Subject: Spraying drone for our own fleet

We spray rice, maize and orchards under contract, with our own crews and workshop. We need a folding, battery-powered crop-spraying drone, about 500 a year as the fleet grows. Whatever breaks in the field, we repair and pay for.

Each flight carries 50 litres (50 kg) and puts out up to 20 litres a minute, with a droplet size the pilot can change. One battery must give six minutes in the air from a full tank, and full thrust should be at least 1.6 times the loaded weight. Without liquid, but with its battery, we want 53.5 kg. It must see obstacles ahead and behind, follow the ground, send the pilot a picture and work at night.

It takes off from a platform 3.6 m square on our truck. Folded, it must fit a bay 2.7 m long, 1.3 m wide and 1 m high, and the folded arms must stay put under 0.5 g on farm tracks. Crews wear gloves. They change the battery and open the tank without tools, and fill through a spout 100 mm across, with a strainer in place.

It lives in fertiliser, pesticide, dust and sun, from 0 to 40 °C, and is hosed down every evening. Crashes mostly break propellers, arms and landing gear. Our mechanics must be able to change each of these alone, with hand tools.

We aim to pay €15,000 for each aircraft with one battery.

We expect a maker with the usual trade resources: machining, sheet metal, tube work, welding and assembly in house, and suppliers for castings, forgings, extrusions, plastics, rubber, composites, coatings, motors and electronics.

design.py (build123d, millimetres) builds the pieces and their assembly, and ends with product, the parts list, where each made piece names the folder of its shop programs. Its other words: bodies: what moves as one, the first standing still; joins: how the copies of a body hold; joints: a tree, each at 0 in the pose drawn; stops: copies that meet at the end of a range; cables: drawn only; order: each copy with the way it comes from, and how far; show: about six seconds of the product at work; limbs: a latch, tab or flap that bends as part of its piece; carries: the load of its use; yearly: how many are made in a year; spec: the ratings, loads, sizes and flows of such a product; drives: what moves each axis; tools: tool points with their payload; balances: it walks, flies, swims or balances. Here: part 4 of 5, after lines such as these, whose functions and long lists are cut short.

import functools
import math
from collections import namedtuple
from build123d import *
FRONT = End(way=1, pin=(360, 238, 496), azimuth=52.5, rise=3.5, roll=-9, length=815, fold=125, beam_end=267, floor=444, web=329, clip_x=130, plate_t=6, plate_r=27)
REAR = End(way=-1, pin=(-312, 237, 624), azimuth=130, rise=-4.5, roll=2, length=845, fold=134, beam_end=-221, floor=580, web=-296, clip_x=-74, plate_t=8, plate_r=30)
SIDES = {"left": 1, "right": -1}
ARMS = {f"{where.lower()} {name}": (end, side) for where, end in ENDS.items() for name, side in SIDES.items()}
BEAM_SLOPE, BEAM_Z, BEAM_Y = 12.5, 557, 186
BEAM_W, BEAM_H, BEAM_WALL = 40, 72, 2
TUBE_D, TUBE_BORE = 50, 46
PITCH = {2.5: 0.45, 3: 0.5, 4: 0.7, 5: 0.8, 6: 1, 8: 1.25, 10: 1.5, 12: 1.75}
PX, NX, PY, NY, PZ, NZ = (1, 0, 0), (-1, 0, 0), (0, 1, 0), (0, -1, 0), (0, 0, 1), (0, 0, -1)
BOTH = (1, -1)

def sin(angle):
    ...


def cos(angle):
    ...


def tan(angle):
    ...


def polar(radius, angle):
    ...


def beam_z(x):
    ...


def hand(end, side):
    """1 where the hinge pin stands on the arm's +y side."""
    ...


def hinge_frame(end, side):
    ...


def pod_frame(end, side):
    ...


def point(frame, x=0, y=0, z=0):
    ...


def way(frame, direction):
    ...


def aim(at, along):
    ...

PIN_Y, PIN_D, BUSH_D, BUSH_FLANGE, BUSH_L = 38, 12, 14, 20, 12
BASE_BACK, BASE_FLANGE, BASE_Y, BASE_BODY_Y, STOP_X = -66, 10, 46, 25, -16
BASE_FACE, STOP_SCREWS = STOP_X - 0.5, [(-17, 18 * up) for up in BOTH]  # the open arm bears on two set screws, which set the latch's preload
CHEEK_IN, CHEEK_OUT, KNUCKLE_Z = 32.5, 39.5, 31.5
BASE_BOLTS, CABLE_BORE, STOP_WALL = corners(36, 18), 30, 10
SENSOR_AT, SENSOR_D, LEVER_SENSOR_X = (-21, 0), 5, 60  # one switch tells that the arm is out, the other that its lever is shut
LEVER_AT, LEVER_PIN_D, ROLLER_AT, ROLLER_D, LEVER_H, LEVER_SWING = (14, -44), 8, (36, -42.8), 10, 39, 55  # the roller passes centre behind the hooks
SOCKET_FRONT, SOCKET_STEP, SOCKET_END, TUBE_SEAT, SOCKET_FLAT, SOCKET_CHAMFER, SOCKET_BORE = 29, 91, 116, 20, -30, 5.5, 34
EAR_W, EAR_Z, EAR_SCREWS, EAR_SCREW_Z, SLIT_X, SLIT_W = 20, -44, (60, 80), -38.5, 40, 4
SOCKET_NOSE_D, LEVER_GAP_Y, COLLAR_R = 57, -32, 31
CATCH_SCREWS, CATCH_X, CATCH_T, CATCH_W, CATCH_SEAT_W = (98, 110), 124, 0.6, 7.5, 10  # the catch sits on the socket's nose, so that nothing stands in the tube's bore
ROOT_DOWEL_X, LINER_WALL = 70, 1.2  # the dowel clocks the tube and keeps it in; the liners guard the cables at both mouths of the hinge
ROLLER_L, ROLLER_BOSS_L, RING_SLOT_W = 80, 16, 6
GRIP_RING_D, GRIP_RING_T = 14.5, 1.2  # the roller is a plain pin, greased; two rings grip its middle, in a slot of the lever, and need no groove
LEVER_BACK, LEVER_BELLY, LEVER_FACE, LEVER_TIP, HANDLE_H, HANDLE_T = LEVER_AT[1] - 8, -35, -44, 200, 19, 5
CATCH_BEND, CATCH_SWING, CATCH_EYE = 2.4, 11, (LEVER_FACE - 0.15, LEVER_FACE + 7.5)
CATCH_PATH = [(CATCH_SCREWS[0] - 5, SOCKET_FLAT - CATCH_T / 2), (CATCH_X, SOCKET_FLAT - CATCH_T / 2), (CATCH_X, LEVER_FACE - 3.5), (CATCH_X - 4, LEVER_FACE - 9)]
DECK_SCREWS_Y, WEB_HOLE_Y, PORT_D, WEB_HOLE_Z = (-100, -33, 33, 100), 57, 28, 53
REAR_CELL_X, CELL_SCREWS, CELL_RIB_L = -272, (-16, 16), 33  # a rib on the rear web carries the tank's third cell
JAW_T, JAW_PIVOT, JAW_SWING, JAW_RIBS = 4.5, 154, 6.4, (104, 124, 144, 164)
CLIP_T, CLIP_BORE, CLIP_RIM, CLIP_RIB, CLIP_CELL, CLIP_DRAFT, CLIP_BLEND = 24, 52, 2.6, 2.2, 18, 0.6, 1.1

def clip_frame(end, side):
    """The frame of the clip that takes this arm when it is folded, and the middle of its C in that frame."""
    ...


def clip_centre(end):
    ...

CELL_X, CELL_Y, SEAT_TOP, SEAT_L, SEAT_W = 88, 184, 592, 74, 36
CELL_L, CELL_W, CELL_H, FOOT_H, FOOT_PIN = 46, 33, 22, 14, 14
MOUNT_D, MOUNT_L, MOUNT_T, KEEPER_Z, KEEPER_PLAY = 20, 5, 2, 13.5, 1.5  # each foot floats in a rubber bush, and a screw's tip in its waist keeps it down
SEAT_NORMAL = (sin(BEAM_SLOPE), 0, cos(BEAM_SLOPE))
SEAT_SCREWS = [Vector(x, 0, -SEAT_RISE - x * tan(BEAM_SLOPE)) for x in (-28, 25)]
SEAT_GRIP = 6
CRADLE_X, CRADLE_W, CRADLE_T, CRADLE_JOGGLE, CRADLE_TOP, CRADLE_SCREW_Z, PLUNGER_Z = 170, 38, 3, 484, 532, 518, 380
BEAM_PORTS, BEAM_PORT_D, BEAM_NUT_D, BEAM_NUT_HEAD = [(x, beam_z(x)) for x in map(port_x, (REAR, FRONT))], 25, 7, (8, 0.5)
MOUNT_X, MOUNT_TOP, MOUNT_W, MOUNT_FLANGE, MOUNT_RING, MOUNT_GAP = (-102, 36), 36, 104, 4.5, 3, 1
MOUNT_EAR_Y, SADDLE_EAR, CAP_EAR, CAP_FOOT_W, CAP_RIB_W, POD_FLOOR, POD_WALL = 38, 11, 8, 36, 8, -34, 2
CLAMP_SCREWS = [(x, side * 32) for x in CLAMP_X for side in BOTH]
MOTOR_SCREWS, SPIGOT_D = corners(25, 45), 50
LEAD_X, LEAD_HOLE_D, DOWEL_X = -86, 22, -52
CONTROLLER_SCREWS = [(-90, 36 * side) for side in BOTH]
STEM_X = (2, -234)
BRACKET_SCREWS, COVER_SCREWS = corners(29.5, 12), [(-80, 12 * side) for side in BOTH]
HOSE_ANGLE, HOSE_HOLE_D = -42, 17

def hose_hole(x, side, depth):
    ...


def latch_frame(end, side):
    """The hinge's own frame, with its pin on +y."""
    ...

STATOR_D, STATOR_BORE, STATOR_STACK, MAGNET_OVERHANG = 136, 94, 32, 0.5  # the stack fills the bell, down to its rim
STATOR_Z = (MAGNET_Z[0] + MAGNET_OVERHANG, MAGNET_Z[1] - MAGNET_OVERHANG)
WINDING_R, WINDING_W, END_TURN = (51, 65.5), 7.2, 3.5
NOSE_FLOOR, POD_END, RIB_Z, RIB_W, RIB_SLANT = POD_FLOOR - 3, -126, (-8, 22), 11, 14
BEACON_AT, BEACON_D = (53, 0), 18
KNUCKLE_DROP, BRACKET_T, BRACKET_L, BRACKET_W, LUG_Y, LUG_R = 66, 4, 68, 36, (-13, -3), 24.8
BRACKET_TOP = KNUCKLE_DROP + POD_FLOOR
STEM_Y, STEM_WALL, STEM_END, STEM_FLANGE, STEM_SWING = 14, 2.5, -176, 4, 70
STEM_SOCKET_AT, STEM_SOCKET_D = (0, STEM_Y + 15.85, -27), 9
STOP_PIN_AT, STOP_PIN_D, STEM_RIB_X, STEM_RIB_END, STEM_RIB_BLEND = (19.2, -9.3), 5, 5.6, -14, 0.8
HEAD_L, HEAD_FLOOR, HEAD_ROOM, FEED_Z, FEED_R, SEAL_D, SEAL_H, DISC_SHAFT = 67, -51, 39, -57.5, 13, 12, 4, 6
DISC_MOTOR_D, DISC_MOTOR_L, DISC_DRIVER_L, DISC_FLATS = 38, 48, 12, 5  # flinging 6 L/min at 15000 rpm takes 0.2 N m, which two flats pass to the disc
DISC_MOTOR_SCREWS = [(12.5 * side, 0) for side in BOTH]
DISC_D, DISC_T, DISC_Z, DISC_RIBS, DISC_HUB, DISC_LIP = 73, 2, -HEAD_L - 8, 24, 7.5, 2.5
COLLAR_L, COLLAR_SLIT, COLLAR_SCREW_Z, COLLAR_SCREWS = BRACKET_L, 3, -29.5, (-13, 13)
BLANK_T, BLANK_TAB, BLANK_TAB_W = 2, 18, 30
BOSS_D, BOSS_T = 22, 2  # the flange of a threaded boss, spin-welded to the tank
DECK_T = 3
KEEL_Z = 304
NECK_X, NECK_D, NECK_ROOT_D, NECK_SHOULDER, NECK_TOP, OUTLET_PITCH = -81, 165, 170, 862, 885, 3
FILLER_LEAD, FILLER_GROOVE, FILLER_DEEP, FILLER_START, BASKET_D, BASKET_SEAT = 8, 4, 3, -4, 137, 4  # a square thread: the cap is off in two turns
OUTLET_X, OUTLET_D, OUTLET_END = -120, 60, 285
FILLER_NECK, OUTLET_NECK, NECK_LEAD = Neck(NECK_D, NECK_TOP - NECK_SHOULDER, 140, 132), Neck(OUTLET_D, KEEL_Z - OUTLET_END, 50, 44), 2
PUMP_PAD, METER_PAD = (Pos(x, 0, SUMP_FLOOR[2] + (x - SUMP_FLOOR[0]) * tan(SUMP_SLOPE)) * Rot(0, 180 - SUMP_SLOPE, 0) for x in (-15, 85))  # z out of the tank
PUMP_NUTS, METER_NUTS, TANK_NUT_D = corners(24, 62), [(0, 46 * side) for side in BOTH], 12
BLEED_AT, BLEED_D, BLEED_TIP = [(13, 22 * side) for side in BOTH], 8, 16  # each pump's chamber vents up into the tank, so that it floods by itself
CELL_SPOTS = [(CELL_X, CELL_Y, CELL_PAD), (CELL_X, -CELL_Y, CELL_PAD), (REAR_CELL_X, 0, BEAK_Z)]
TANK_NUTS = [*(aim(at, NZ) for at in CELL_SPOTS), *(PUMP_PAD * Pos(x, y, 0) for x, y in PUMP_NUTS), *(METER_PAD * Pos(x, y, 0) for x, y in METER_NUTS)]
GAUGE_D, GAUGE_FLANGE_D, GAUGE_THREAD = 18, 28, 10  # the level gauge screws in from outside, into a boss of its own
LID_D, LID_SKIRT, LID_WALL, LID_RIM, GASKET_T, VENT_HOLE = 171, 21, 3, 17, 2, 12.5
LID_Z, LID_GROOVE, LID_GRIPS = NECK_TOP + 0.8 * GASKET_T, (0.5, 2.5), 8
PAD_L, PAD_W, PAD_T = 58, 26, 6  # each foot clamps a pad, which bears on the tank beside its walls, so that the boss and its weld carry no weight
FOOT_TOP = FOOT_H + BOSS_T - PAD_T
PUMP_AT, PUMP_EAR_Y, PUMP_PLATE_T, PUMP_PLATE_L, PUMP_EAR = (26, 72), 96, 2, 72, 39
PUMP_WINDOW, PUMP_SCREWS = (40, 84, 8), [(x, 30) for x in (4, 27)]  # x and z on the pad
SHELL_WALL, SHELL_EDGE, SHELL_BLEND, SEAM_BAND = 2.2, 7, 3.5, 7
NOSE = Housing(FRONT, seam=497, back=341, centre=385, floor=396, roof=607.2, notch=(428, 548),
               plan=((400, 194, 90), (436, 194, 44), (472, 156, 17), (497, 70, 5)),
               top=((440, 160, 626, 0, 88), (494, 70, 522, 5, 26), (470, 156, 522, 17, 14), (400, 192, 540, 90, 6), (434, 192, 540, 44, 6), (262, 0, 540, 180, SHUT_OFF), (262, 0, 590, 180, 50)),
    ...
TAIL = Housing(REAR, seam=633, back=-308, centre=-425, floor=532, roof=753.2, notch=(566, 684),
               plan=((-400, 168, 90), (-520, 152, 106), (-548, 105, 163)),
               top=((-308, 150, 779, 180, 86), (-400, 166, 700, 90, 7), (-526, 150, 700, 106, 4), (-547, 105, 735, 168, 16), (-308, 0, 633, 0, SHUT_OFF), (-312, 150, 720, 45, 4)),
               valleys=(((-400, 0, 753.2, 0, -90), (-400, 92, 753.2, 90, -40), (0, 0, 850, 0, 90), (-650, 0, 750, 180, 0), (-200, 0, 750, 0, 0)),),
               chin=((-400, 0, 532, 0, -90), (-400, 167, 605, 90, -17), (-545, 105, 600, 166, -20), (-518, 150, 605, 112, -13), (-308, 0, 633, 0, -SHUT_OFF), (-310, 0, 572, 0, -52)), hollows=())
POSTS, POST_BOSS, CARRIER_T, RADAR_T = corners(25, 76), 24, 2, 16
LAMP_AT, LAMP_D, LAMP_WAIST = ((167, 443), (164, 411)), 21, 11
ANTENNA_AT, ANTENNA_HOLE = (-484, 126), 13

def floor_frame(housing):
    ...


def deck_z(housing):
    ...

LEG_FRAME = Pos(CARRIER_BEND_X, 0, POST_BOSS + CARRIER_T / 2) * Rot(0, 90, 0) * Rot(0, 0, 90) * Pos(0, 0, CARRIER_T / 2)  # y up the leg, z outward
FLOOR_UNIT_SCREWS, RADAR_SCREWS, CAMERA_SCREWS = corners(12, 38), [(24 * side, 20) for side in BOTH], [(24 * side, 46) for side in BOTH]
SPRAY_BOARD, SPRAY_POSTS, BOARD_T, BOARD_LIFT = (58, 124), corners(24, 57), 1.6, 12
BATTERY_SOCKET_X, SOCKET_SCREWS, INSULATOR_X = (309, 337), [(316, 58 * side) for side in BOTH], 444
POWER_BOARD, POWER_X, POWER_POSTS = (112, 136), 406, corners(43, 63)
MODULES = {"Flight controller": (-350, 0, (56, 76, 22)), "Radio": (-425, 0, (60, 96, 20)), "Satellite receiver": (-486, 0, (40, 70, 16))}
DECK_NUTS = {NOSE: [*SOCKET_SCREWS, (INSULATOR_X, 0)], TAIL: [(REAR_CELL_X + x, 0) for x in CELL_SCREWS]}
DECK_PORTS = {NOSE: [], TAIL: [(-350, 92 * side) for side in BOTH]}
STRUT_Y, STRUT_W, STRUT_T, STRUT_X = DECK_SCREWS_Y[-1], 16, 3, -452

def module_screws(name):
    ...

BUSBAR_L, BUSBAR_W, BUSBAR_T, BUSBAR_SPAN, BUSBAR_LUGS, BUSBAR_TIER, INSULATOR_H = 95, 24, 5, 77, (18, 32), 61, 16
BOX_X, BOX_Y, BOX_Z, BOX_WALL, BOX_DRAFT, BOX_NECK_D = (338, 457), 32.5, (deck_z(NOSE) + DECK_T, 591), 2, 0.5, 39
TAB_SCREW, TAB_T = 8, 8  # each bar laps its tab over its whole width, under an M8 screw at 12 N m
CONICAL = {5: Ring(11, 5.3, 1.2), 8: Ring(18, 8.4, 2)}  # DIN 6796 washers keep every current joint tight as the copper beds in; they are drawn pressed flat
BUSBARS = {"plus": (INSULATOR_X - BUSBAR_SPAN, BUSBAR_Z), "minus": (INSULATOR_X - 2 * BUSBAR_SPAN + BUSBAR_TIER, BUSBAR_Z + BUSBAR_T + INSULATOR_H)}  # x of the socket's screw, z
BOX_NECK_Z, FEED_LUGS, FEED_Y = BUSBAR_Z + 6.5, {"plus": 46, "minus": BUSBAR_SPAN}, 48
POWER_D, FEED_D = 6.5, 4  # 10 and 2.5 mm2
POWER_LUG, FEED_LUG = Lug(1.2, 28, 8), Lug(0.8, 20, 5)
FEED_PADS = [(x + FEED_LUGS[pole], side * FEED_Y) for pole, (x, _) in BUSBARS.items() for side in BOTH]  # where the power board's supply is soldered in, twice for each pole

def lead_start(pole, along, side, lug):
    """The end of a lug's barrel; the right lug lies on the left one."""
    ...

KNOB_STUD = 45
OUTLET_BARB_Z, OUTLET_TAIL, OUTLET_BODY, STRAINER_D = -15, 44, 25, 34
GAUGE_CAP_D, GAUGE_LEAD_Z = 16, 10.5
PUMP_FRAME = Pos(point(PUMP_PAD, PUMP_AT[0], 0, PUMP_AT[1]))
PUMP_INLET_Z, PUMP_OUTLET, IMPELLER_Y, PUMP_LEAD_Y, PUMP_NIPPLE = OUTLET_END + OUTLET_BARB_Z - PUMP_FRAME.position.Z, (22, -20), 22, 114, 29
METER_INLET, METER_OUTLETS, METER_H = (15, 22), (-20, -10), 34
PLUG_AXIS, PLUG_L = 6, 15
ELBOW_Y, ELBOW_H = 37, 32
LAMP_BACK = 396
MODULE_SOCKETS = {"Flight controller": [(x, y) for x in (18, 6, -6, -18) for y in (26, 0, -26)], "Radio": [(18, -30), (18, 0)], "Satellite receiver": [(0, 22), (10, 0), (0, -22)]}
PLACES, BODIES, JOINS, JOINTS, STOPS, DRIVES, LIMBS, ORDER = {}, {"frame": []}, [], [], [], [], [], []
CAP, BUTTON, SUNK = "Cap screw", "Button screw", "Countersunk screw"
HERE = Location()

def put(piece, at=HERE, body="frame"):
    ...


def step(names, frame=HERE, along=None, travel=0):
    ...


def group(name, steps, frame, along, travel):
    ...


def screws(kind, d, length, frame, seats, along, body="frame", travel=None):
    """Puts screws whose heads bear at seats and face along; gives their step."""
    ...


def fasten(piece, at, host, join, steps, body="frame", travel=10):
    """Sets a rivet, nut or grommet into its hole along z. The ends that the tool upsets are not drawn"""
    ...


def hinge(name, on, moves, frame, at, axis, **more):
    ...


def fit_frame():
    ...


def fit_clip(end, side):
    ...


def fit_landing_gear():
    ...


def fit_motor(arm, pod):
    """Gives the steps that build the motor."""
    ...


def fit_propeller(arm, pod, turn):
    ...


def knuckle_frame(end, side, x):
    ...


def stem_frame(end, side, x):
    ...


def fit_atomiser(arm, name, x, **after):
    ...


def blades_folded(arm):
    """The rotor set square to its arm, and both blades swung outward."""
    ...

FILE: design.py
def fit_arm(arm):
    end, side = ARMS[arm]
    sense, body, lever_body = hand(end, side), f"{arm} arm", f"{arm} lever"
    upright, pod = hinge_frame(end, side), pod_frame(end, side)
    at = latch_frame(end, side)
    clip = fit_clip(end, side)

    base, switch = put("Hinge base", at), put("Arm switch", at * aim((STOP_X - 10.5, *SENSOR_AT), PX))
    stop_screws = [put("Stop screw", at * aim((STOP_X, y, z), PX)) for y, z in STOP_SCREWS]
    JOINS.append([switch, base, "glue"])
    steps = [step(base), step(switch, at, NX, 52)]  # the switch goes in from behind, so that its plug passes no small hole
    fasten("Base liner", at * aim((BASE_FACE - 9, 0, 0), PX), base, "press", steps)
    ORDER.extend([*group(f"{arm} hinge base", steps, at, PX, 10), screws(CAP, 8, 25, at, [(BASE_BACK + BASE_FLANGE, y, z) for y, z in BASE_BOLTS], PX), step(stop_screws, at, PX, 12)])

    socket, lever = put("Arm socket A" if sense > 0 else "Arm socket B", at, body), put("Latch lever", at, lever_body)
    bushes = {up: put("Hinge bush", at * aim((0, PIN_Y, up * KNUCKLE_Z), (0, 0, up)), body) for up in BOTH}
    magnet, catch = put("Magnet", at * aim((STOP_X + 0.2, *SENSOR_AT), PX), body), put("Lever catch", at, body)
    pivot, roller = put("Lever pivot", at * Pos(*LEVER_AT, -30), body), put("Latch roller", at * Pos(*ROLLER_AT, -ROLLER_L / 2), lever_body)
    rings = [put("Roller clip", at * Pos(*ROLLER_AT, up * (RING_SLOT_W / 2 - 0.1) - (up > 0) * GRIP_RING_T), lever_body) for up in BOTH]
    lever_magnet, lever_switch = (put(piece, at * aim((LEVER_SENSOR_X, SOCKET_FLAT + 0.2 * way_in, 0), (0, way_in, 0)), host) for piece, way_in, host in (("Magnet", -1, lever_body), ("Lever switch", 1, body)))
    root_dowel = put("Dowel 5x8", at * aim((ROOT_DOWEL_X, COLLAR_R, 0), NY), body)
    wave = put("Wave washer", at * Pos(*LEVER_AT, -LEVER_H / 2 - 0.6), body)
    tube_name = put(f"Arm tube {arm}", pod, body)
    saddle, cap, dowel = put("Motor saddle", pod, body), put("Saddle cap", pod, body), put("Dowel 5x12", pod * Pos(DOWEL_X, 0, TUBE_BORE / 2), body)
    cover, beacon = put("Pod cover", pod, body), put("Position lamp", pod * Pos(*BEACON_AT, NOSE_FLOOR + 0.5), body)
    JOINS.extend([*([bush, socket, "press"] for bush in bushes.values()), [magnet, socket, "glue"], [pivot, socket, "press"], *([ring, roller, "press"] for ring in rings),
                  [lever_magnet, lever, "glue"], [lever_switch, socket, "glue"], [root_dowel, socket, "press"], [socket, tube_name, "clamp"],
                  [saddle, tube_name, "clamp"], [cap, tube_name, "clamp"], [dowel, saddle, "press"], [beacon, cover, "glue"]])
    release, root = f"{arm} catch", (CATCH_SCREWS[1] + 5, CATCH_PATH[0][1], 0)
    LIMBS.append({"name": release, "of": catch, "box": [[root[0], LEVER_FACE - 13, -5], [CATCH_X + 2, SOCKET_FLAT + 1, 5]], "at": point(at, *root), "axis": way(at, NZ), "range": [0, CATCH_SWING]})
    holder, (y, z) = clip_frame(end, side)[0], clip_centre(end)
    u, v = polar((CLIP_BORE + JAW_T) / 2, JAW_PIVOT)  # the middle of the C's bending
    LIMBS.append({"name": f"{arm} clip jaw", "of": clip, "box": [[-20, y - 45, z + v], [20, y + 30, z + 45]], "at": point(holder, 0, y + u, z + v), "axis": way(holder, PX), "range": [0, JAW_SWING]})
    steps = [step(socket), *(step(bush, at, (0, 0, up), 15) for up, bush in bushes.items()), step(magnet, at, NX, 6), step(tube_name, at, PX, 100), step(root_dowel, at, PY, 12),
             step(lever_switch, at, NY, 6), screws(CAP, 5, 20, at, [(x, EAR_W / 2, sense * EAR_SCREW_Z) for x in EAR_SCREWS], PY, body),
             step(catch, at, NY, 5), screws(BUTTON, 3, 5, at, [(x, SOCKET_FLAT - CATCH_T, 0) for x in CATCH_SCREWS], NY, body)]
    fasten("Socket liner", at * aim((STOP_X + 6, 0, 0), NX), socket, "press", steps, body)
    latch_steps = [step(lever), step(lever_magnet, at, PY, 6), step(rings, at, NY, 20), step(roller, at, PZ, 75)]
    steps += [step(wave, at, NY, 20), {"group": f"{arm} latch", "steps": latch_steps},
              {"put": [f"@{arm} latch"], "path": [tuple(Vector(way(at, PX)) * 2.5), tuple(Vector(way(at, NY)) * 25)]}, step(pivot, at, PZ, 65)]
    if end is FRONT:
        ring = knuckle_frame(end, side, STEM_X[1]) * Pos(0, 0, KNUCKLE_DROP)
        collar = put("Tube collar", ring, body)
        JOINS.append([collar, tube_name, "clamp"])
        steps += [step(collar, pod, PX, 310), screws(BUTTON, 4, 30, ring, [(x, -CAP_FOOT_W / 2, COLLAR_SCREW_Z) for x in COLLAR_SCREWS], NY, body)]
    steps += [step(saddle, pod, PZ, 30), step(dowel, pod, PZ, 15), step(cap, pod, NZ, 30), screws(CAP, 5, 20, pod, [(x, y, -CAP_EAR) for x, y in CLAMP_SCREWS], NZ, body)]
    for x in STEM_X if end is FRONT else ():
        hole = hose_hole(x, sense, 0)
        fasten("Hose grommet", pod * aim(Vector(hole.at) + Vector(hole.along) * 12, -Vector(hole.along)), tube_name, "press", steps, body)
    fasten("Lead grommet", pod * Pos(LEAD_X, 0, MOUNT_TOP - 15), saddle, "press", steps, body, 18)
    steps += [*group(f"{arm} motor", fit_motor(arm, pod), pod, PZ, 10), screws(CAP, 6, 12, pod, [(x, y, MOUNT_TOP - MOUNT_FLANGE) for x, y in MOTOR_SCREWS], NZ, body),
              step(put("Speed controller", pod, body), pod, PZ, 70), screws(CAP, 4, 10, pod, [(x, y, MOUNT_TOP + 6) for x, y in CONTROLLER_SCREWS], PZ, body),
              step(cover, pod, NZ, 85), screws(BUTTON, 4, 8, pod, [(x, y, POD_FLOOR) for x, y in COVER_SCREWS], NZ, body), step(beacon, pod, NZ, 25)]
    if end is REAR:
        under = knuckle_frame(end, side, STEM_X[0]) * Pos(0, 0, BRACKET_TOP) * Rot(0, 0, 180)
        steps += [step(put("Blanking plate", under, body), pod, NZ, 5), screws(BUTTON, 4, 10, under, [(x, y, -BLANK_T) for x, y in BRACKET_SCREWS], NZ, body)]
    pin_at = upright * Pos(0, sense * PIN_Y, 0)
    ORDER.extend([{"group": body, "steps": steps}, {"put": ["@" + body], "path": [tuple(Vector(way(at, NY)) * 8.6), tuple(Vector(way(at, PX)) * 80)]},
                  step(put("Hinge pin", pin_at), upright, PZ, 105), step(put("Washer M10", pin_at * aim((0, 0, -CHEEK_OUT), NZ)), upright, NZ, 19),
                  step(put("Lock nut M10", pin_at * aim((0, 0, -CHEEK_OUT - 2), NZ)), upright, NZ, 19)])

    fold, latch = f"{arm} fold", f"{arm} latch"
    stems = {f"{arm} {which} stem": STEM_SWING for which in ("outer", "inner") if end is FRONT}
    hinge(fold, "frame", body, at, (0, PIN_Y, 0), PZ, range=[0, end.fold], holds_by=[roller, base], after={latch: LEVER_SWING, **blades_folded(arm), **stems, f"{arm} clip jaw": JAW_SWING})
    hinge(latch, body, lever_body, at, (*LEVER_AT, 0), NZ, range=[0, LEVER_SWING], holds_by=[wave, lever], after={release: CATCH_SWING})
    STOPS.extend([{"joint": fold, "at": 0, "between": [socket, stop_screws[0]]}, {"joint": fold, "at": end.fold, "between": [tube_name, clip]}, *({"joint": latch, "at": angle, "between": [lever, socket]} for angle in (0, LEVER_SWING))])
    if end is FRONT:
        fit_atomiser(arm, f"{arm} outer", STEM_X[0])
        fit_atomiser(arm, f"{arm} inner", STEM_X[1], after={f"{arm} outer stem": STEM_SWING})


def fit_board(piece, at, posts, sheet):
    """A board on four clinched standoffs; at lies on the sheet's far face."""
    standoffs = [put("Board standoff", at * Pos(x, y, 0)) for x, y in posts]
    JOINS.extend([standoff, sheet, "press"] for standoff in standoffs)
    return [step(standoffs, at, NZ, BOARD_LIFT + 2), step(put(piece, at * Pos(0, 0, BOARD_LIFT)), at, PZ, 5), screws(BUTTON, 3, 6, at, [(x, y, BOARD_LIFT + BOARD_T) for x, y in posts], PZ)]


def fit_power():
    """The battery socket, and the two busbars one above the other in their box."""
    socket, box, lid = put("Battery socket"), put("Busbar box"), put("Busbar lid")
    insulators = {pole: put("Insulator", Pos(x + BUSBAR_SPAN, 0, z - INSULATOR_H)) for pole, (x, z) in BUSBARS.items()}
    JOINS.extend([[box, socket, "press"], [lid, box, "press"]])
    ORDER.extend([step(socket, HERE, PZ, 10), screws(CAP, 5, 16, HERE, [(x, y, BOX_Z[0] + 7) for x, y in SOCKET_SCREWS], PZ), step(box, HERE, PX, 42),
                  step(put("Washer M6", Pos(INSULATOR_X, 0, BOX_Z[0])), HERE, PZ, 60)])
    for pole, (x, z) in BUSBARS.items():
        ORDER.extend([step(insulators[pole], HERE, PZ, 65), step(put("Busbar", Pos(x, 0, z)), HERE, PZ, 45)])
        lugs, top = {**dict.fromkeys(BUSBAR_LUGS, ("Ring lug", POWER_LUG)), FEED_LUGS[pole]: ("Feed lug", FEED_LUG)}, z + BUSBAR_T
        for tier, side in enumerate(BOTH):
            ORDER.append(step([put(piece, Pos(x + along, 0, top + lug.t * tier) * Rot(0, 0, 90 - 90 * side)) for along, (piece, lug) in lugs.items()], HERE, PZ, 40))
        for along in sorted({0, BUSBAR_SPAN, *lugs}):
            seat = top + (2 * lugs[along][1].t if along in lugs else 0)
            into_insulator = 16 if along in lugs else 12
            d, length = (TAB_SCREW, 16) if along == 0 else (5, into_insulator if along == BUSBAR_SPAN else 10)
            ORDER.extend([step(put(f"Conical washer M{d}", Pos(x + along, 0, seat)), HERE, PZ, 40), screws(BUTTON, d, length, HERE, [(x + along, 0, seat + CONICAL[d].length)], PZ)])
    ORDER.append(step(lid, HERE, PZ, 10))


def antenna_frame(side):
    x, _, z, _, tilt = TAIL.top[0]
    return Pos(ANTENNA_AT[0], side * ANTENNA_AT[1], z + (ANTENNA_AT[0] - x) / tan(tilt)) * Rot(0, tilt - 90, 0)

def fit_housing(housing):
    name, floor, top = "Nose" if housing is NOSE else "Tail", floor_frame(housing), deck_z(housing) + DECK_T
    deck, chin, carrier = put(f"{name} deck", Pos(0, 0, top - DECK_T)), put(f"{name} lower shell"), put("Sensor carrier", floor)
    deck_steps, leg = [step(deck)], floor * LEG_FRAME
    for x, y in DECK_NUTS[housing]:
        fasten("Clinch nut M5", aim((x, y, top - DECK_T), NZ), deck, "press", deck_steps)
    for x, y in FEED_PADS if housing is NOSE else DECK_PORTS[housing]:
        fasten("Grommet" if housing is NOSE else "Port grommet", Pos(x, y, top), deck, "press", deck_steps)
    if housing is NOSE:
        deck_steps += fit_board("Power board", Pos(POWER_X, 0, top) * Rot(180, 0, 0), POWER_POSTS, deck)
    for at in [Pos(0, side * STRUT_Y, 0) for side in BOTH if housing is TAIL]:
        strut = put("Tail strut", at)
        strut_steps = [step(strut)]
        fasten("Clinch nut M5", at * aim((STRUT_X, 0, top - DECK_T - STRUT_T), NZ), strut, "press", strut_steps)
        ORDER.extend([*group(strut.lower(), strut_steps, HERE, NZ, 10), screws(BUTTON, 5, 12, at, [(REAR.web, 0, REAR.floor - STRUT_T)], NZ)])
    ORDER.extend([*group(f"{name.lower()} deck", deck_steps, HERE, PZ, 10), screws(BUTTON, 5, 12, HERE, [(housing.end.web, y, top) for y in DECK_SCREWS_Y], PZ)])
    sensors = [step(carrier), step(put("Obstacle radar", leg), leg, PZ, 5), screws(BUTTON, 3, 6, leg, [(x, y, -CARRIER_T) for x, y in RADAR_SCREWS], NZ)]
    if housing is NOSE:
        sensors += [step(put("Camera", leg), leg, PZ, 5), screws(BUTTON, 3, 6, leg, [(x, y, -CARRIER_T) for x, y in CAMERA_SCREWS], NZ)]
    sensors += [step(put("Terrain radar" if housing is NOSE else "Status lamp", floor), floor, NZ, 5),
                screws(BUTTON, 3, 6, floor, [(x, y, POST_BOSS + CARRIER_T) for x, y in FLOOR_UNIT_SCREWS], PZ)]
    inserts = [put("Insert M4", floor * Pos(x, y, POST_BOSS)) for x, y in POSTS]
    JOINS.extend([insert, chin, "press"] for insert in inserts)  # melted in with a hot tip
    chin_steps, roof = [step(chin), step(inserts, HERE, PZ, 10)], put(f"{name} upper shell")
    if housing is NOSE:
        pins, board, board_screws = fit_board("Spray board", floor * Pos(0, 0, POST_BOSS), SPRAY_POSTS, carrier)
        sensors = [sensors[0], pins, *sensors[1:], board, board_screws]
        lamps = [put(f"Lamp {side}") for side in SIDES]
        JOINS.extend([lamp, chin, "glue"] for lamp in lamps)
        chin_steps.append(step(lamps, HERE, PX, 70))
        fit_power()
    else:
        ORDER.append(screws(BUTTON, 5, 10, HERE, [(STRUT_X, side * STRUT_Y, top) for side in BOTH], PZ))
        for module, (x, y, _) in MODULES.items():
            ORDER.extend([step(put(module, Pos(x, y, top)), HERE, PZ, 10), screws(CAP, 3, 6, HERE, [(u, v, top + 3) for u, v in module_screws(module)], PZ)])
    chin_steps += [*group(f"{name.lower()} sensors", sensors, leg, PY, 110), step([put("Post M4x110", floor * Pos(x, y, POST_BOSS + CARRIER_T)) for x, y in POSTS], HERE, PZ, 12)]
    height = housing.roof - SHELL_WALL - top
    ORDER.extend([*group(f"{name.lower()} chin", chin_steps, HERE, NZ, 140), step([put(f"Post M4x{height:g}", floor * Pos(x, y, top - housing.floor)) for x, y in POSTS], HERE, PZ, 12)])
    roof_steps = [step(roof)]
    for at in [antenna_frame(side) for side in BOTH if housing is TAIL]:
        roof_steps += [step(put("Satellite antenna", at), at, PZ, 15), step(put("Thin nut M12", at * aim((0, 0, -SHELL_WALL), NZ)), at, NZ, 12)]
    ORDER.extend([*group(f"{name.lower()} roof", roof_steps, HERE, PZ, 140), screws(BUTTON, 4, 8, floor, [(x, y, housing.roof - housing.floor) for x, y in POSTS], PZ)])


def cell_frame(spot):
    x, y, z = spot
    return Pos(x, y, z - BOSS_T - FOOT_H - CELL_H) * Rot(0, 0, 180 if y < 0 else 0)


def fit_tank():
    for side in BOTH:
        at = Pos(CELL_X, side * CELL_Y, SEAT_TOP)
        ORDER.extend([step(put("Cell seat", at), HERE, PZ, 10), screws(CAP, 5, 12, at, [tuple(seat + Vector(SEAT_NORMAL) * SEAT_GRIP) for seat in SEAT_SCREWS], SEAT_NORMAL)])
    for spot in CELL_SPOTS:
        at = cell_frame(spot)
        cell = put("Weighing cell", at)
        ORDER.extend([step(cell, HERE, PZ, 10), screws(CAP, 5, 20, at, [(x, 0, 12) for x in CELL_SCREWS], PZ)])
        fasten("Foot bush", at * Pos(0, 0, CELL_H), cell, "press", ORDER)
    tank = put("Tank")
    nuts = [put("Tank nut", at) for at in TANK_NUTS]
    boss, barbs = put("Gauge boss", PUMP_PAD), [put("Bleed barb", PUMP_PAD * Pos(x, y, 0)) for x, y in BLEED_AT]
    basket = put("Filler basket", Pos(NECK_X, 0, NECK_TOP - BASKET_SEAT))
    filler, outlet = put("Filler neck", Pos(NECK_X, 0, NECK_SHOULDER)), put("Outlet neck", aim((OUTLET_X, 0, KEEL_Z), NZ))
    JOINS.extend([[filler, tank, "weld"], [outlet, tank, "weld"], *([fitting, tank, "weld"] for fitting in (*nuts, *barbs, boss)), [basket, filler, "rests"]])
    steps = [step(tank), step(filler, HERE, PZ, 10), step(outlet, HERE, NZ, 10), *(step(nut, at, PZ, 18) for nut, at in zip(nuts, TANK_NUTS)), step([*barbs, boss], PUMP_PAD, PZ, 10),
             step(put("Level gauge", PUMP_PAD * Pos(0, 0, BOSS_T)), PUMP_PAD, PZ, 15),
             step([put("Tank pad", Pos(x, y, z - PAD_T) * Rot(0, 0, 0 if y else 90)) for x, y, z in CELL_SPOTS], HERE, NZ, 5),
             step([put("Tank foot", cell_frame(spot) * Pos(0, 0, CELL_H)) for spot in CELL_SPOTS], HERE, NZ, 16),
             step([put(piece, Pos(OUTLET_X, 0, OUTLET_END)) for piece in ("Outlet cap", "Outlet nut", "Strainer")], HERE, NZ, 45),
             step(put("Pump bracket", PUMP_PAD), PUMP_PAD, PZ, 10), screws(BUTTON, 6, 12, PUMP_PAD, [(x, y, BOSS_T + PUMP_PLATE_T) for x, y in PUMP_NUTS], PZ),
             step(put("Flow meter", METER_PAD), METER_PAD, PZ, 10), screws(BUTTON, 6, 16, METER_PAD, [(x, y, 6) for x, y in METER_NUTS], PZ)]
    pump, impellers = put("Twin pump", PUMP_FRAME), []
    for name, side in SIDES.items():
        joint, at = f"{name} pump", PUMP_FRAME * aim((0, side * IMPELLER_Y, 0), (0, side, 0))
        impellers.append(put("Pump rotor", at, joint))
        hinge(joint, "frame", joint, at, (0, 0, 0), PZ)
        DRIVES.append({"joint": joint, "by": [pump, impellers[-1]], "rated": 0.15, "peak": 0.3, "speed": 54000})
    steps += [step([pump, *impellers], PUMP_PAD, PZ, 25),
              *(screws(BUTTON, 5, 10, PUMP_PAD, [(x, side * (PUMP_EAR_Y + PUMP_PLATE_T), z) for x, z in PUMP_SCREWS], (0, side, 0)) for side in BOTH)]
    ORDER.extend(group("tank", steps, HERE, PZ, 520))
    ORDER.extend([*(screws(BUTTON, 5, 12, cell_frame(spot), [(0, CELL_W / 2, KEEPER_Z)], PY) for spot in CELL_SPOTS), step(basket, HERE, PZ, 90)])
    top = Pos(NECK_X, 0, LID_Z)
    lid, gasket, breather = put("Filler cap", top, "filler cap"), put("Cap gasket", top * Pos(0, 0, -GASKET_T), "filler cap"), put("Breather", top * Pos(0, 0, LID_WALL), "filler cap")
    nut = put("Thin nut M12", top * aim((0, 0, 0), NZ), "filler cap")
    JOINS.append([gasket, lid, "press"])
    ORDER.extend([{"group": "filler cap", "steps": [step(lid), step(gasket, HERE, NZ, 30), step(breather, HERE, PZ, 15), step(nut, HERE, NZ, 15)]},
                  {**step("@filler cap", HERE, PZ, 24), "lead": FILLER_LEAD, "at": point(top)}])
    JOINTS.append({"name": "filler cap", "type": "screw", "on": "frame", "moves": "filler cap", "at": point(top), "axis": PZ, "pitch": FILLER_LEAD, "range": [0, 1080], "comes_out": True,
                   "holds_by": [gasket, filler]})


def fit_battery(guide):
    battery = put("Battery", HERE, "battery")
    ORDER.append({**step(battery, HERE, PZ, 480), "aside": {"Plunger pin-1": [0, 8, 0]}})
    JOINTS.append({"name": "battery", "type": "slide", "on": "frame", "moves": "battery", "at": (CRADLE_X, 0, PLUNGER_Z), "axis": PZ, "range": [0, 460], "comes_out": True, "holds_by": "hand",
                   "after": {"battery latch": 8}})
    STOPS.append({"joint": "battery", "at": 0, "between": [battery, guide]})


battery_guide = fit_frame()
fit_landing_gear()
for arm_name in ARMS:
    fit_arm(arm_name)
fit_housing(NOSE)
fit_housing(TAIL)
fit_tank()
for arm_name, (arm_end, arm_side) in ARMS.items():  # the front right and rear left blades are mirrored, so that the four torques cancel
    fit_propeller(arm_name, pod_frame(arm_end, arm_side), hand(arm_end, arm_side))
fit_battery(battery_guide)


# ---------------------------------------------------------------- Cables and hoses
# The hoses' ear clamps, the cable ties and the braided sleeve through each hinge are not drawn
CABLES = []
BLACK_LEAD, HOSE = "black rubber", "#3a3a3a plastic"
PHASE_D, TRUNK_D, SIGNAL_D, SPRAY_LEAD_D, PIGTAIL_D, THIN_D, HOSE_D = POWER_D, 4.5, 4, 4, 3, 2.5, 8
# sockets on the boards: x and y on the board's own face for the left side, which the right side mirrors
POWER_SOCKETS = {"outer": (28, -59), "inner": (13, -59), "pump": (-2, -58), "arm": (-15.5, -58), "trunk": (-29.5, -58), "link": (-46, -38)}
SPRAY_SOCKETS = {"lamp": (16, 46), "cell": (4, 46), "switch": (-8, 46), "tank": (-20, 42), "radar": (18, 16), "link": (-20, 14)}
POWER_FRAME = Pos(POWER_X, 0, deck_z(NOSE) + DECK_T - BOARD_LIFT - BOARD_T) * Rot(180, 0, 0)
SPRAY_FRAME = floor_frame(NOSE) * Pos(0, 0, POST_BOSS + BOARD_LIFT + BOARD_T)
# where each one lies in a gland (y, z), and round the bundle in an arm (degrees up from the pin's side)
GLAND_LANES = {"trunk": (-1, 8), "arm": (4.5, 6), "pump": (-6, 4), "inner": (1, 1.5), "outer": (-4.5, -1.5), "cell": (7.5, -1), "switch": (4, -6.5), "tank": (-2, -8)}
ARM_LANES = {"plus": 22, "minus": 64, "arm": 98, "inner": -25, "inner lead": -63, "outer lead": -88, "outer": -126}
BUNDLE_R, COIL_R, COIL_X, COIL_RAMP, COIL_PITCH, COIL_TURNS = 9.5, 18.5, 70, 100, 80, 4
COIL_END = COIL_X + COIL_TURNS * COIL_PITCH + COIL_RAMP
Passing = namedtuple("Passing", "at along")


def cable(d, finish, *corners):
    """Runs straight from corner to corner, each rounded to 3.7 diameters, and through each Passing. A name says which body carries the corners after it."""
    body, spots, headings = "frame", [], {}
    for corner in corners:
        if isinstance(corner, str):
            body = corner
        elif isinstance(corner, Passing):
            headings[len(spots)] = Vector(corner.along)
            spots.append((body, Vector(corner.at)))
        else:
            spots.append((body, Vector(corner)))
    ways = [(b - a).normalized() for (_, a), (_, b) in zip(spots, spots[1:])]
    through, radius = [(*spots[0], ways[0])], 3.7 * d
    for k, ((body, at), before, after) in enumerate(zip(spots[1:], ways, ways[1:]), 1):
        if k in headings:
            through.append((body, at, headings[k]))
            continue
        half = before.get_angle(after) / 2
        middle = (body, at + (after - before) * (radius * tan(half / 2) / 2 / cos(half)), (before + after).normalized())
        setback = max(radius * tan(half), 1)
        through += [(body, at - before * setback, before), *[middle] * (half > 25), (body, at + after * setback, after)]
    through.append((*spots[-1], ways[-1]))
    CABLES.append({"d": d, "finish": finish, "through": [[body, [round(v, 2) for v in at], [round(v, 3) for v in along]] for body, at, along in through]})


def on_side(side, *corners):
    return [(x, side * y, z) for x, y, z in corners]


def socket_at(frame, sockets, name, side):
    x, y = sockets[name]
    return point(frame, x, side * y)


def out_of_nose(frame, sockets, name, side):
    """From a board's socket, back through the gland and the web, and out along the web."""
    start, (y, z) = socket_at(frame, sockets, name, side), GLAND_LANES[name]
    x, y, z = 311 + y / 2, WEB_HOLE_Y + y, NOSE.seam + z
    return [start, (*start[:2], z), *on_side(side, (348, y, z), (x, y, z), (x, 122, z))]


def slack(end, side, lane):
    """Leads and hoses have polyurethane jackets, heat-set to one coil. Drawn tight it pays out 150 mm, of which the fold takes 110 at most, and it springs back."""
    length = COIL_END - COIL_X

    def place(x):
        rise, fall = (max(0, min(1, run / COIL_RAMP)) for run in (x, x + COIL_RAMP - length))
        wound = COIL_RAMP * (rise ** 3 - rise ** 4 / 2 - fall ** 3 + fall ** 4 / 2) + max(0, min(x, length) - COIL_RAMP)
        opened = rise * rise * (3 - 2 * rise) - fall * fall * (3 - 2 * fall)
        y, z = polar(BUNDLE_R + (COIL_R - BUNDLE_R) * opened, ARM_LANES[lane] + 360 * wound / COIL_PITCH)
        return Vector(point(hinge_frame(end, side), COIL_X + x, hand(end, side) * y, z))

    return [Passing(place(x), (place(x + 0.5) - place(x - 0.5)).normalized()) for x in range(0, length + 1, COIL_PITCH // 8)]


def lane_at(lane):
    return polar(BUNDLE_R, ARM_LANES[lane])


def into_arm(arm, lane, *places):
    """Through the pad and the hinge, and on along the tube to places (x, toward the pin, up) of the pod."""
    end, side = ARMS[arm]
    sense, (y, z), at = hand(end, side), lane_at(lane), hinge_frame(end, side)
    return [point(at, -124, sense * y, z), point(at, -30, sense * y, z), f"{arm} arm", *slack(end, side, lane),
            *(point(pod_frame(end, side), x, sense * y, z) for x, y, z in places)]


def to_controller(arm, lane, x, y):
    return into_arm(arm, lane, (-190, *lane_at(lane)), (-150, y, 0), (LEAD_X + x, y, 0), (LEAD_X + x, y, MOUNT_TOP))


def through_beam(side, up):
    (rear_x, rear_z), (front_x, front_z), inner = *BEAM_PORTS, BEAM_Y - BEAM_W / 2
    return on_side(side, (front_x + 19, inner - 26, front_z + up), (front_x - 15, inner + 28, front_z + up), (rear_x + 15, inner + 28, rear_z + up), (rear_x - 17, inner - 22, rear_z + up))


def wire_power(side):
    front, rear = (f"{where} {'left' if side > 0 else 'right'}" for where in ("front", "rear"))
    for pole, up in zip(BUSBARS, (-1, 1)):
        for arm, along, y in ((rear, BUSBAR_LUGS[0], 143), (front, BUSBAR_LUGS[1], 134)):
            x, _, z = start = lead_start(pole, along, side, POWER_LUG)
            if arm is front:
                cable(POWER_D, BLACK_LEAD, start, *on_side(side, (x, y, z), (284, y, z)), *to_controller(arm, pole, 3, -3.6 * up))
            else:
                cable(POWER_D, BLACK_LEAD, start, *on_side(side, (x, y, z), (310, y, z), (268, y, 536 + 3.5 * up)), *through_beam(side, 3.5 * up - 2.5), *to_controller(arm, pole, 3, -3.6 * up))
        x, _, z = start = lead_start(pole, FEED_LUGS[pole], side, FEED_LUG)
        cable(FEED_D, BLACK_LEAD, start, *on_side(side, (x, FEED_Y, z), (x, FEED_Y, POWER_FRAME.position.Z + BOARD_T)))
    cable(SIGNAL_D, BLACK_LEAD, *out_of_nose(POWER_FRAME, POWER_SOCKETS, "arm", side), *to_controller(front, "arm", -4, 3))


def wire_pod(arm):
    pod = pod_frame(*ARMS[arm])
    for y in (-9, 0, 9):
        cable(PHASE_D, BLACK_LEAD, f"{arm} arm", *(point(pod, x, y, z) for x, z in ((-77, 40.5), (-64, 40.5), (-WINDING_R[0] - 3, STATOR_Z[0] - END_TURN))))
    cable(THIN_D, BLACK_LEAD, f"{arm} arm", *(point(latch_frame(*ARMS[arm]), LEVER_SENSOR_X, y) for y in (SOCKET_FLAT + 4.7, 0)),
          *(point(pod, x, y * hand(*ARMS[arm]), z) for x, y, z in ((COIL_END - ARMS[arm][0].length, 0, 0), (-290, -12, 6), (LEAD_X - 4, -12, 6), (LEAD_X - 4, -4, 22), (LEAD_X - 4, -4, MOUNT_TOP))))
    cable(THIN_D, BLACK_LEAD, f"{arm} arm", *(point(pod, x, y * hand(*ARMS[arm]), z) for x, y, z in ((*BEACON_AT, NOSE_FLOOR + 18.5), (*BEACON_AT, 14), (LEAD_X + 8.5, 0, 14), (LEAD_X + 8.5, 0, MOUNT_TOP))))


def switch_lead(arm):
    end, side = ARMS[arm]
    at, (y, _), sense = hinge_frame(end, side), SENSOR_AT, hand(end, side)
    return [point(at, x, sense * v, 0) for x, v in ((-122, -14), (-90, -14), (-74, y + 2), (-68, y), (STOP_X - 10.5, y))]


def wire_sprayer(side):
    arm = "front left" if side > 0 else "front right"
    for which, x, outlet, y in zip(("outer", "inner"), STEM_X, METER_OUTLETS, (126, 135)):
        stem, hung, (across, down) = f"{arm} {which} stem", stem_frame(FRONT, side, x), polar(1, HOSE_ANGLE)
        way_out = lambda lane, shift, wide, y: into_arm(arm, lane, (x - 70, *lane_at(lane)), (x + shift - 14, -wide * across, -wide * down), (x + shift + 4, y, y * down / across))
        start = point(METER_PAD, outlet, side * 48, 24)
        cable(HOSE_D, HOSE, start, (start[0], side * y, start[2]), (200, side * y, 440), *way_out(which, 7, 4, 43), stem,
              *(point(hung, 0, STEM_Y + v, z) for v, z in ((31.5, -40), (ELBOW_Y, STEM_END - 4), (ELBOW_Y, STEM_END + FEED_Z + ELBOW_H))))
        cable(SPRAY_LEAD_D, BLACK_LEAD, *out_of_nose(POWER_FRAME, POWER_SOCKETS, which, side), *way_out(f"{which} lead", 1.8, -3, 41), stem,
              point(hung, -7 * side, STEM_Y + 28, 12), *(point(hung * Pos(STEM_SOCKET_AT), 0, PLUG_AXIS, z) for z in (PLUG_L + 10, PLUG_L)))
        cable(PIGTAIL_D, BLACK_LEAD, stem, point(hung * Pos(STEM_SOCKET_AT), y=-8), *(point(hung, 0, STEM_Y + v, z) for v, z in ((-4, STEM_SOCKET_AT[2]), (0, STEM_END + HEAD_FLOOR + DISC_MOTOR_L + DISC_DRIVER_L))))
    outlet, inlet = point(PUMP_FRAME, 46, side * PUMP_OUTLET[0], PUMP_OUTLET[1]), Vector(point(METER_PAD, METER_INLET[0], side * METER_INLET[1], 46))
    down = Vector(way(METER_PAD, PZ))
    cable(13, HOSE, outlet, inlet + down * ((outlet[2] - inlet.Z) / down.Z), inlet)
    gland = [point(PUMP_FRAME, reach * cos(45), side * PUMP_LEAD_Y, reach * sin(45)) for reach in (80, 36)]
    cable(TRUNK_D, BLACK_LEAD, *out_of_nose(POWER_FRAME, POWER_SOCKETS, "pump", side), *on_side(side, (250, 124, 455), (150, 124, 405)), *gland)


def wire_nose(side):
    arm, leg = "front left" if side > 0 else "front right", floor_frame(NOSE) * LEG_FRAME
    spray = lambda name, rise: [socket_at(SPRAY_FRAME * Pos(0, 0, z), SPRAY_SOCKETS, name, side) for z in (0, rise)]
    cable(THIN_D, BLACK_LEAD, *out_of_nose(SPRAY_FRAME, SPRAY_SOCKETS, "switch", side), *switch_lead(arm))
    cable(THIN_D, BLACK_LEAD, *out_of_nose(SPRAY_FRAME, SPRAY_SOCKETS, "cell", side),
          *on_side(side, (276, 150, 512), (264, 154, beam_z(264) + 48), (190, 176, beam_z(190) + 46), (128, CELL_Y, beam_z(128) + 40), (132, CELL_Y, SEAT_TOP + 8), (CELL_X + CELL_L / 2, CELL_Y, SEAT_TOP + 8)))
    under = on_side(side, (250, 121, 462), (140, 121, 425))
    if side > 0:
        cable(THIN_D, BLACK_LEAD, *out_of_nose(SPRAY_FRAME, SPRAY_SOCKETS, "tank", side), *under, *(point(METER_PAD, -44, y, 14) for y in (90, 0)), point(METER_PAD, -27, 0, 14))
    else:
        cable(THIN_D, BLACK_LEAD, *out_of_nose(SPRAY_FRAME, SPRAY_SOCKETS, "tank", side), *under, *(point(PUMP_PAD, x, y, BOSS_T + GAUGE_LEAD_Z) for x, y in ((-56, -80), (-50, 0), (-GAUGE_CAP_D / 2, 0))))
    y, z = LAMP_AT[0]
    cable(THIN_D, BLACK_LEAD, *spray("lamp", 26), *on_side(side, (380, 100, z + 8), (376, y, z), (LAMP_BACK, y, z)))
    if side > 0:
        cable(THIN_D, BLACK_LEAD, *spray("radar", 22), point(leg, 0, 26, -14), point(leg, 0, 26, 0))
        cable(SIGNAL_D, BLACK_LEAD, *spray("link", 40), *(socket_at(POWER_FRAME * Pos(0, 0, z), POWER_SOCKETS, "link", side) for z in (24, 0)))
    else:
        cable(THIN_D, BLACK_LEAD, *spray("link", 22), *(point(floor_frame(NOSE), x, y, POST_BOSS + z) for x, y, z in ((-38, -10, 30), (-38, 0, 9.4), (0, 0, 9.4), (0, 0, 0))))
        cable(THIN_D, BLACK_LEAD, *(socket_at(POWER_FRAME * Pos(0, 0, z), POWER_SOCKETS, "link", side) for z in (0, 40)), point(leg, 0, 46, -20), point(leg, 0, 46, 0))


def module_socket(name, socket, side=1, rise=24):
    (x, y, size), (u, v) = MODULES[name], MODULE_SOCKETS[name][socket]
    return [(x + u, y + side * v, deck_z(TAIL) + DECK_T + size[2] + z) for z in (rise, -4)]


def wire_tail(side):
    arm, brain, (port_x, port_y) = "rear left" if side > 0 else "rear right", "Flight controller", DECK_PORTS[TAIL][0]
    above, leg = deck_z(TAIL) + DECK_T + MODULES[brain][2][2] + 24, floor_frame(TAIL) * LEG_FRAME
    rise = lambda x, y, z: on_side(side, (port_x + x, port_y + y, above), (port_x + x, port_y + y, z))

    def out_of_tail(name, socket):
        (y, z), x = GLAND_LANES[name], -GLAND_LANES[name][1]
        return [*socket[::-1], *rise(x, y, TAIL.seam + z), *on_side(side, (-322, WEB_HOLE_Y + y, TAIL.seam + z), (-272 + y, WEB_HOLE_Y + y, TAIL.seam + z), (-262 + y, 118, TAIL.seam + z))]

    cable(SIGNAL_D, BLACK_LEAD, *out_of_tail("arm", module_socket(brain, 3, side)), (-242, side * 128, 632), *to_controller(arm, "arm", -4, 3))
    cable(THIN_D, BLACK_LEAD, *out_of_tail("switch", module_socket(brain, 0, side)), *switch_lead(arm))
    cable(TRUNK_D, BLACK_LEAD, *out_of_nose(POWER_FRAME, POWER_SOCKETS, "trunk", side), (262, side * 130, 524), *through_beam(side, 7.5), (-215, side * 146, 612),
          *out_of_tail("trunk", module_socket(brain, 6) if side > 0 else module_socket("Radio", 0))[::-1])
    top = point(antenna_frame(side), z=-12)
    cable(THIN_D, BLACK_LEAD, top, (*top[:2], 728), *module_socket("Satellite receiver", 0, side, 30))
    if side > 0:
        cable(THIN_D, BLACK_LEAD, *module_socket(brain, 9)[::-1], *rise(7, -2, 610), point(leg, 0, 26, -24), point(leg, 0, 26, 0))
        cable(SIGNAL_D, BLACK_LEAD, *module_socket(brain, 10)[::-1], *module_socket("Radio", 1, 1, 26))
        cable(THIN_D, BLACK_LEAD, *module_socket(brain, 7, 1, 36)[::-1], *module_socket("Satellite receiver", 1, 1, 42))
        cable(THIN_D, BLACK_LEAD, *out_of_tail("cell", module_socket(brain, 1))[:-1], *((REAR_CELL_X, y, deck_z(TAIL) + DECK_T + 8) for y in (WEB_HOLE_Y, CELL_W / 2)))
    else:
        cable(THIN_D, BLACK_LEAD, *module_socket(brain, 9, side)[::-1], *rise(7, -2, 600), *(point(floor_frame(TAIL), z=POST_BOSS + z) for z in (30, 0)))


cable(18, HOSE, (OUTLET_X + OUTLET_TAIL, 0, OUTLET_END + OUTLET_BARB_Z), point(PUMP_FRAME, -44, 0, PUMP_INLET_Z))
for bleed in BLEED_AT:
    cable(7, HOSE, point(PUMP_PAD, *bleed, PUMP_NIPPLE), point(PUMP_PAD, *bleed, BLEED_TIP))
for arm_side in BOTH:
    for wire_up in (wire_power, wire_sprayer, wire_nose, wire_tail):
        wire_up(arm_side)
for arm_name in ARMS:
    wire_pod(arm_name)

# ---------------------------------------------------------------- What the pieces are made of, or bought as
AL, HARD_AL, SHEET, STAINLESS = "aluminium 6061-T6", "aluminium 7075-T6", "aluminium 5052-H32", "stainless steel 303"
NYLON = "PA6-GF30"
DARK, GREY, BLACK, LIGHT, CARBON = "#303233 paint", "#55595a paint", "#262626 plastic", "#c6c6c6 plastic", "#2b2b2b plastic"
DARK_ANODISED, GREY_ANODISED = "#303233 anodised", "#55595a anodised"
SCREW = "#3c3c3c paint"  # black zinc flake
MOTOR = f"frameless brushless outrunner motor {STATOR_D} x {STATOR_STACK}, 36 slots, 42 poles, 45 rpm/V, 68 V 8 kW"
BLADE = "folding propeller blade 56 x 20 inch, solid carbon-filled nylon, with a moulded-in bush 12 x 19, rated to 2800 rpm, sold in balanced pairs of either hand"
DISC_MOTOR = "brushless motor 38 x 60 with built-in driver, 68 V 350 W at 15000 rpm, CAN, IP67"
PUMP = "twin impeller pump with brushless motor 68 V 150 W and driver on each side, 2 x 12 L/min, CAN, with a 1.5 mm bleed on each chamber"
OUTLET = "tank outlet with seal, union nut M60 x 3, 14 mm hose tail and a self-closing strainer plug"


def made(material, finish, **more):
    return {"material": material, "finish": finish, **more}


def unit(name, grams, finish, **more):
    return {"bought": name, "grams": grams, "finish": finish, **more}


def hard_dowel(d, length):
    return unit(f"hardened 440C stainless dowel pin {d} m6 x {length}", round(0.006 * d * d * length, 1), "stainless steel")


def thread(male, d, at, along, length, pitch=None):
    return {"male": male, "d": d, "pitch": pitch or PITCH[d], "from": list(at), "to": list(Vector(at) + Vector(along) * length)}


def neck_threads(size):
    return [thread(True, size.d, (0, 0, 0), PZ, size.length - OUTLET_PITCH - NECK_LEAD, OUTLET_PITCH)]


def post_threads(d, length, stud):
    return [thread(True, d, (0, 0, 0), NZ, stud), thread(False, d, (0, 0, length), NZ, 10)]


FLOOR_UNIT_THREADS = [thread(False, 3, (x, y, POST_BOSS), NZ, 7) for x, y in FLOOR_UNIT_SCREWS]
PIECES = {
    "Front crossmember": made("aluminium A356", DARK),
    "Rear crossmember": made("aluminium A356", DARK),
    "Side beam left": made(AL, GREY_ANODISED),
    "Side beam right": made(AL, GREY_ANODISED),
    "Battery cradle": made(SHEET, "aluminium"),
    "Battery guide left": made(SHEET, GREY_ANODISED),
    "Battery guide right": made(SHEET, GREY_ANODISED),
    "Clip channel": made(AL, DARK_ANODISED),
    "Lower clip": made(NYLON, BLACK),
    "Upper clip": made(NYLON, BLACK),
    "Skid": made(AL, DARK),
    "Front leg plate": made(AL, DARK),
    "Rear leg plate": made(AL, DARK),
    "Front leg sleeve left": made(AL, DARK),
    "Front leg sleeve right": made(AL, DARK),
    "Rear leg sleeve left": made(AL, DARK),

    "Rear leg sleeve right": made(AL, DARK),
    "Foot sleeve": made("rubber NR", "black rubber"),
    "Front brace": made(AL, DARK),
    "Rear brace": made(AL, DARK),
    "T-clamp half": made(NYLON, BLACK),
    "Hinge base": made(HARD_AL, DARK_ANODISED),
    "Arm socket A": made(AL, DARK_ANODISED),
    "Arm socket B": made(AL, DARK_ANODISED),
    "Latch lever": made(HARD_AL, DARK_ANODISED),
    "Lever catch": made("stainless spring steel 301", "stainless steel", flexible=True),
    "Hinge pin": made(STAINLESS, "stainless steel", threads=[thread(True, 10, (0, 0, -CHEEK_OUT - 2), NZ, 15)]),
    "Motor saddle": made(AL, DARK_ANODISED),
    "Saddle cap": made(AL, DARK_ANODISED),
    "Motor base": made(AL, DARK_ANODISED),
    "Bell": made(AL, DARK_ANODISED),
    "Motor shaft": made(STAINLESS, "stainless steel"),
    "Bearing spacer": made(AL, "aluminium"),
    "Retainer": made(STAINLESS, "stainless steel"),
    "Pod cover": made(NYLON, "#33383a plastic"),
    "Blanking plate": made(SHEET, DARK_ANODISED),
    "Blade holder": made(HARD_AL, DARK_ANODISED),
    "Blade strap": made(HARD_AL, DARK_ANODISED),
    "Blade sleeve": made(STAINLESS, "stainless steel"),
    "Blade bush": unit(BLADE, 17, GREY_ANODISED, material=AL),
    "Blade anticlockwise": unit(BLADE, 315, "#161616 plastic", material=NYLON),
    "Blade clockwise": unit(BLADE, 315, "#161616 plastic", material=NYLON),
    "Tube collar": made(AL, DARK_ANODISED),
    "Atomiser bracket": made(HARD_AL, DARK_ANODISED),
    "Stem": made(NYLON, "#474747 plastic"),
    "Spray head": made(AL, GREY_ANODISED),
    "Atomiser disc": made("acetal (POM)", BLACK),
    "Cell seat": made(AL, GREY_ANODISED),
    "Tank": made("HDPE", "#dedede plastic"),
    "Filler neck": made("HDPE", "#dedede plastic"),
    "Outlet neck": made("HDPE", "#dedede plastic", threads=neck_threads(OUTLET_NECK)),
    "Tank foot": made(AL, "aluminium", threads=[thread(True, 6, (0, 0, FOOT_TOP + 2), PZ, FOOT_H + 8 - FOOT_TOP)]),
    "Filler cap": made("PP", "#4a4a4a plastic"),
    "Cap gasket": made("rubber EPDM", "black rubber"),
    "Pump bracket": made(SHEET, DARK_ANODISED),
    "Nose upper shell": made("ASA", LIGHT),
    "Nose lower shell": made("ASA", LIGHT),
    "Tail upper shell": made("ASA", LIGHT),
    "Tail lower shell": made("ASA", LIGHT),
    "Nose deck": made(SHEET, DARK_ANODISED),
    "Tail deck": made(SHEET, DARK_ANODISED),
    "Tail strut": made(SHEET, DARK_ANODISED),
    "Sensor carrier": made(SHEET, "aluminium"),
    "Busbar": made("copper", "copper"),
    "Busbar box": made("TPE", "black rubber"),
    "Busbar lid": made("TPE", "black rubber"),
    "Power board": made("FR4", "green plastic"),
    "Spray board": made("FR4", "green plastic"),
    "Tank pad": made(SHEET, "aluminium"),
    "Arm tube front left": unit("carbon fibre tube 50 x 46 x 831, drilled left", 370, CARBON),
    "Arm tube front right": unit("carbon fibre tube 50 x 46 x 831, drilled right", 370, CARBON),
    "Arm tube rear left": unit("carbon fibre tube 50 x 46 x 861, drilled left", 385, CARBON),
    "Arm tube rear right": unit("carbon fibre tube 50 x 46 x 861, drilled right", 385, CARBON),
    "Stator": unit(MOTOR, 1220, "#1e1e1e paint"),
    "Magnet ring": unit(MOTOR, 410, "blackened steel"),
    "Bearing outer ring": {"bought": "BEARING 6004", "grams": 45},
    "Bearing inner ring": {"bought": "BEARING 6004", "grams": 24},
    "Speed controller": unit("brushless speed controller 18S 150 A, CAN and PWM, with switch input and screw terminals, IP67", 260, "#33383a paint"),
    "Position lamp": unit("LED position lamp 12 V 1 W, 18 mm", 6, BLACK),
    "Blade washer": unit("PTFE washer 12 x 36 x 1", 2, "#3a3a3a plastic", material="PTFE"),
    "Blade pad": unit("PTFE-faced rubber friction pad 12 x 36 x 1.25", 2, "black rubber", material="rubber EPDM"),
    "Lever pivot": hard_dowel(LEVER_PIN_D, 60),
    "Latch roller": unit("hardened 440C stainless dowel pin 10 h6 x 80", 48, "stainless steel"),
    "Roller clip": unit("stainless grip ring 10 x 1.2, for a shaft without a groove", 0.9, SCREW),
    "Stem stop": hard_dowel(STOP_PIN_D, 30),
    "Stop screw": {"bought": "ISO4026 M10x10", "finish": SCREW},
    "Beam nut": unit("thin-head stainless rivet nut M5", 1.5, "stainless steel", threads=[thread(False, 5, (0, 0, BEAM_NUT_HEAD[1]), NZ, 9)]),
    "Port grommet": unit("push-in rubber edge grommet 28 mm, for walls to 3 mm", 1, "black rubber", material="rubber EPDM"),
    "Beam grommet": unit("push-in rubber edge grommet 25 mm, for walls to 3 mm", 1, "black rubber", material="rubber EPDM"),
    "Web grommet": unit("push-in rubber edge grommet 28 mm, for walls to 8 mm", 2, "black rubber", material="rubber EPDM"),
    "Lead grommet": unit("rubber lead-through sleeve 22 x 20 x 15", 1, "black rubber", material="rubber EPDM"),
    "Base liner": unit("rubber lead-through sleeve 30 x 27.6 x 9", 1, "black rubber", material="rubber EPDM"),
    "Socket liner": unit("rubber lead-through sleeve 34 x 31.6 x 6", 1, "black rubber", material="rubber EPDM"),
    "Hose grommet": unit("rubber lead-through sleeve 17 x 14.6 x 6", 0.5, "black rubber", material="rubber EPDM"),
    "Sealing screw": unit("stainless self-sealing cap screw M3 x 16, O-ring under its head", 1.2, "stainless steel", threads=[thread(True, 3, (0, 0, 0), NZ, 16)]),
    "Hinge bush": unit("flanged polymer plain bush 12 x 14 x 12", 1, BLACK),
    "Arm switch": unit("potted Hall switch 3.3 V, 5 mm", 2, BLACK),
    "Lever switch": unit("potted Hall switch 5 V, 5 x 4.5 mm, with wire ends", 1, BLACK),
    "Magnet": {"bought": "MAGNET 4x3"},
    "Wave washer": {"bought": "DIN137 M8"},
    "Washer M10": {"bought": "ISO7089 M10"},
    "Washer M6": {"bought": "ISO7089 M6"},
    "Conical washer M5": unit("conical spring washer DIN 6796 M5", 0.7, "zinc steel"),
    "Conical washer M8": unit("conical spring washer DIN 6796 M8", 3, "zinc steel"),
    "Eye nut": unit("stainless eye nut M5", 8, "blackened steel", threads=[thread(False, 5, (0, 0, 0), PZ, 10)]),
    "Arm strap": unit("polyester webbing strap 20 mm, two 190 mm tails on a steel end plate, with a side-release buckle for gloved hands, 500 N", 30, BLACK),
    "Friction washer": unit("EPDM washer 6 x 24 x 2", 1, "black rubber", material="rubber EPDM"),
    "Clamp knob": unit("knurled knob with stainless stud M6 x 45", 18, "#474747 plastic", threads=[thread(True, 6, (0, 0, 0), NZ, KNOB_STUD)]),
    "Stem insert": unit("flanged knurled press-in insert M6, 8 x 8, stainless", 2, "stainless steel", threads=[thread(False, 6, (0, 0, 1), NZ, 9)]),
    "Stem socket": unit("sealed four-pole panel socket 9 mm, 125 V 8 A, IP67", 3, BLACK),
    "Lead plug": unit("sealed four-pole keyed push-pull elbow plug, 125 V 8 A, IP67", 4, BLACK),
    "Disc motor": unit(DISC_MOTOR, 180, DARK, threads=[thread(False, 3, (x, y, HEAD_FLOOR), PZ, 6) for x, y in DISC_MOTOR_SCREWS]),
    "Disc motor shaft": unit(DISC_MOTOR, 15, "stainless steel", threads=[thread(False, 3, (0, 0, DISC_Z + 2.5), PZ, 7.5)]),
    "Shaft seal": unit("radial shaft seal 6 x 12 x 4 FKM", 1, "black rubber", material="rubber FKM"),
    "Feed elbow": unit("swivel hose elbow M8 with anti-drip valve, 6 mm bore", 7, "#474747 plastic", threads=[thread(True, 8, (0, 24.5, FEED_Z), NY, 7)]),
    "Weighing cell": unit("digital load cell 50 kg, 12 V, CAN, IP67", 75, GREY, threads=[thread(False, 5, (0, CELL_W / 2, KEEPER_Z), NY, 8)]),
    "Foot bush": unit("flanged rubber bush 14 x 20 x 5, flange 26 x 2", 2, "black rubber", material="rubber EPDM"),
    "Tank nut": unit("spin-weld HDPE blind boss with a moulded-in stainless M6 nut", 4, "#dedede plastic", material="HDPE", threads=[thread(False, 6, (0, 0, BOSS_T), NZ, 13)]),
    "Bleed barb": unit("spin-weld HDPE hose barb for 4 mm bore", 1, "#dedede plastic", material="HDPE"),
    "Filler basket": unit("tank filler basket 137 x 80, 50 mesh", 35, BLACK, material="PP"),
    "Gauge boss": unit("spin-weld HDPE through boss with a moulded-in stainless M12 nut", 6, "#dedede plastic", material="HDPE", threads=[thread(False, 12, (0, 0, BOSS_T), NZ, GAUGE_THREAD)]),
    "Level gauge": unit("hydrostatic level gauge 12 V, IP67, M12 stud with hexagon and seal", 12, BLACK, threads=[thread(True, 12, (0, 0, 0), NZ, GAUGE_THREAD)]),
    "Outlet cap": unit(OUTLET, 25, BLACK, material="PP", threads=[thread(False, STRAINER_D, (0, 0, 0), NZ, 9, 1.5)]),
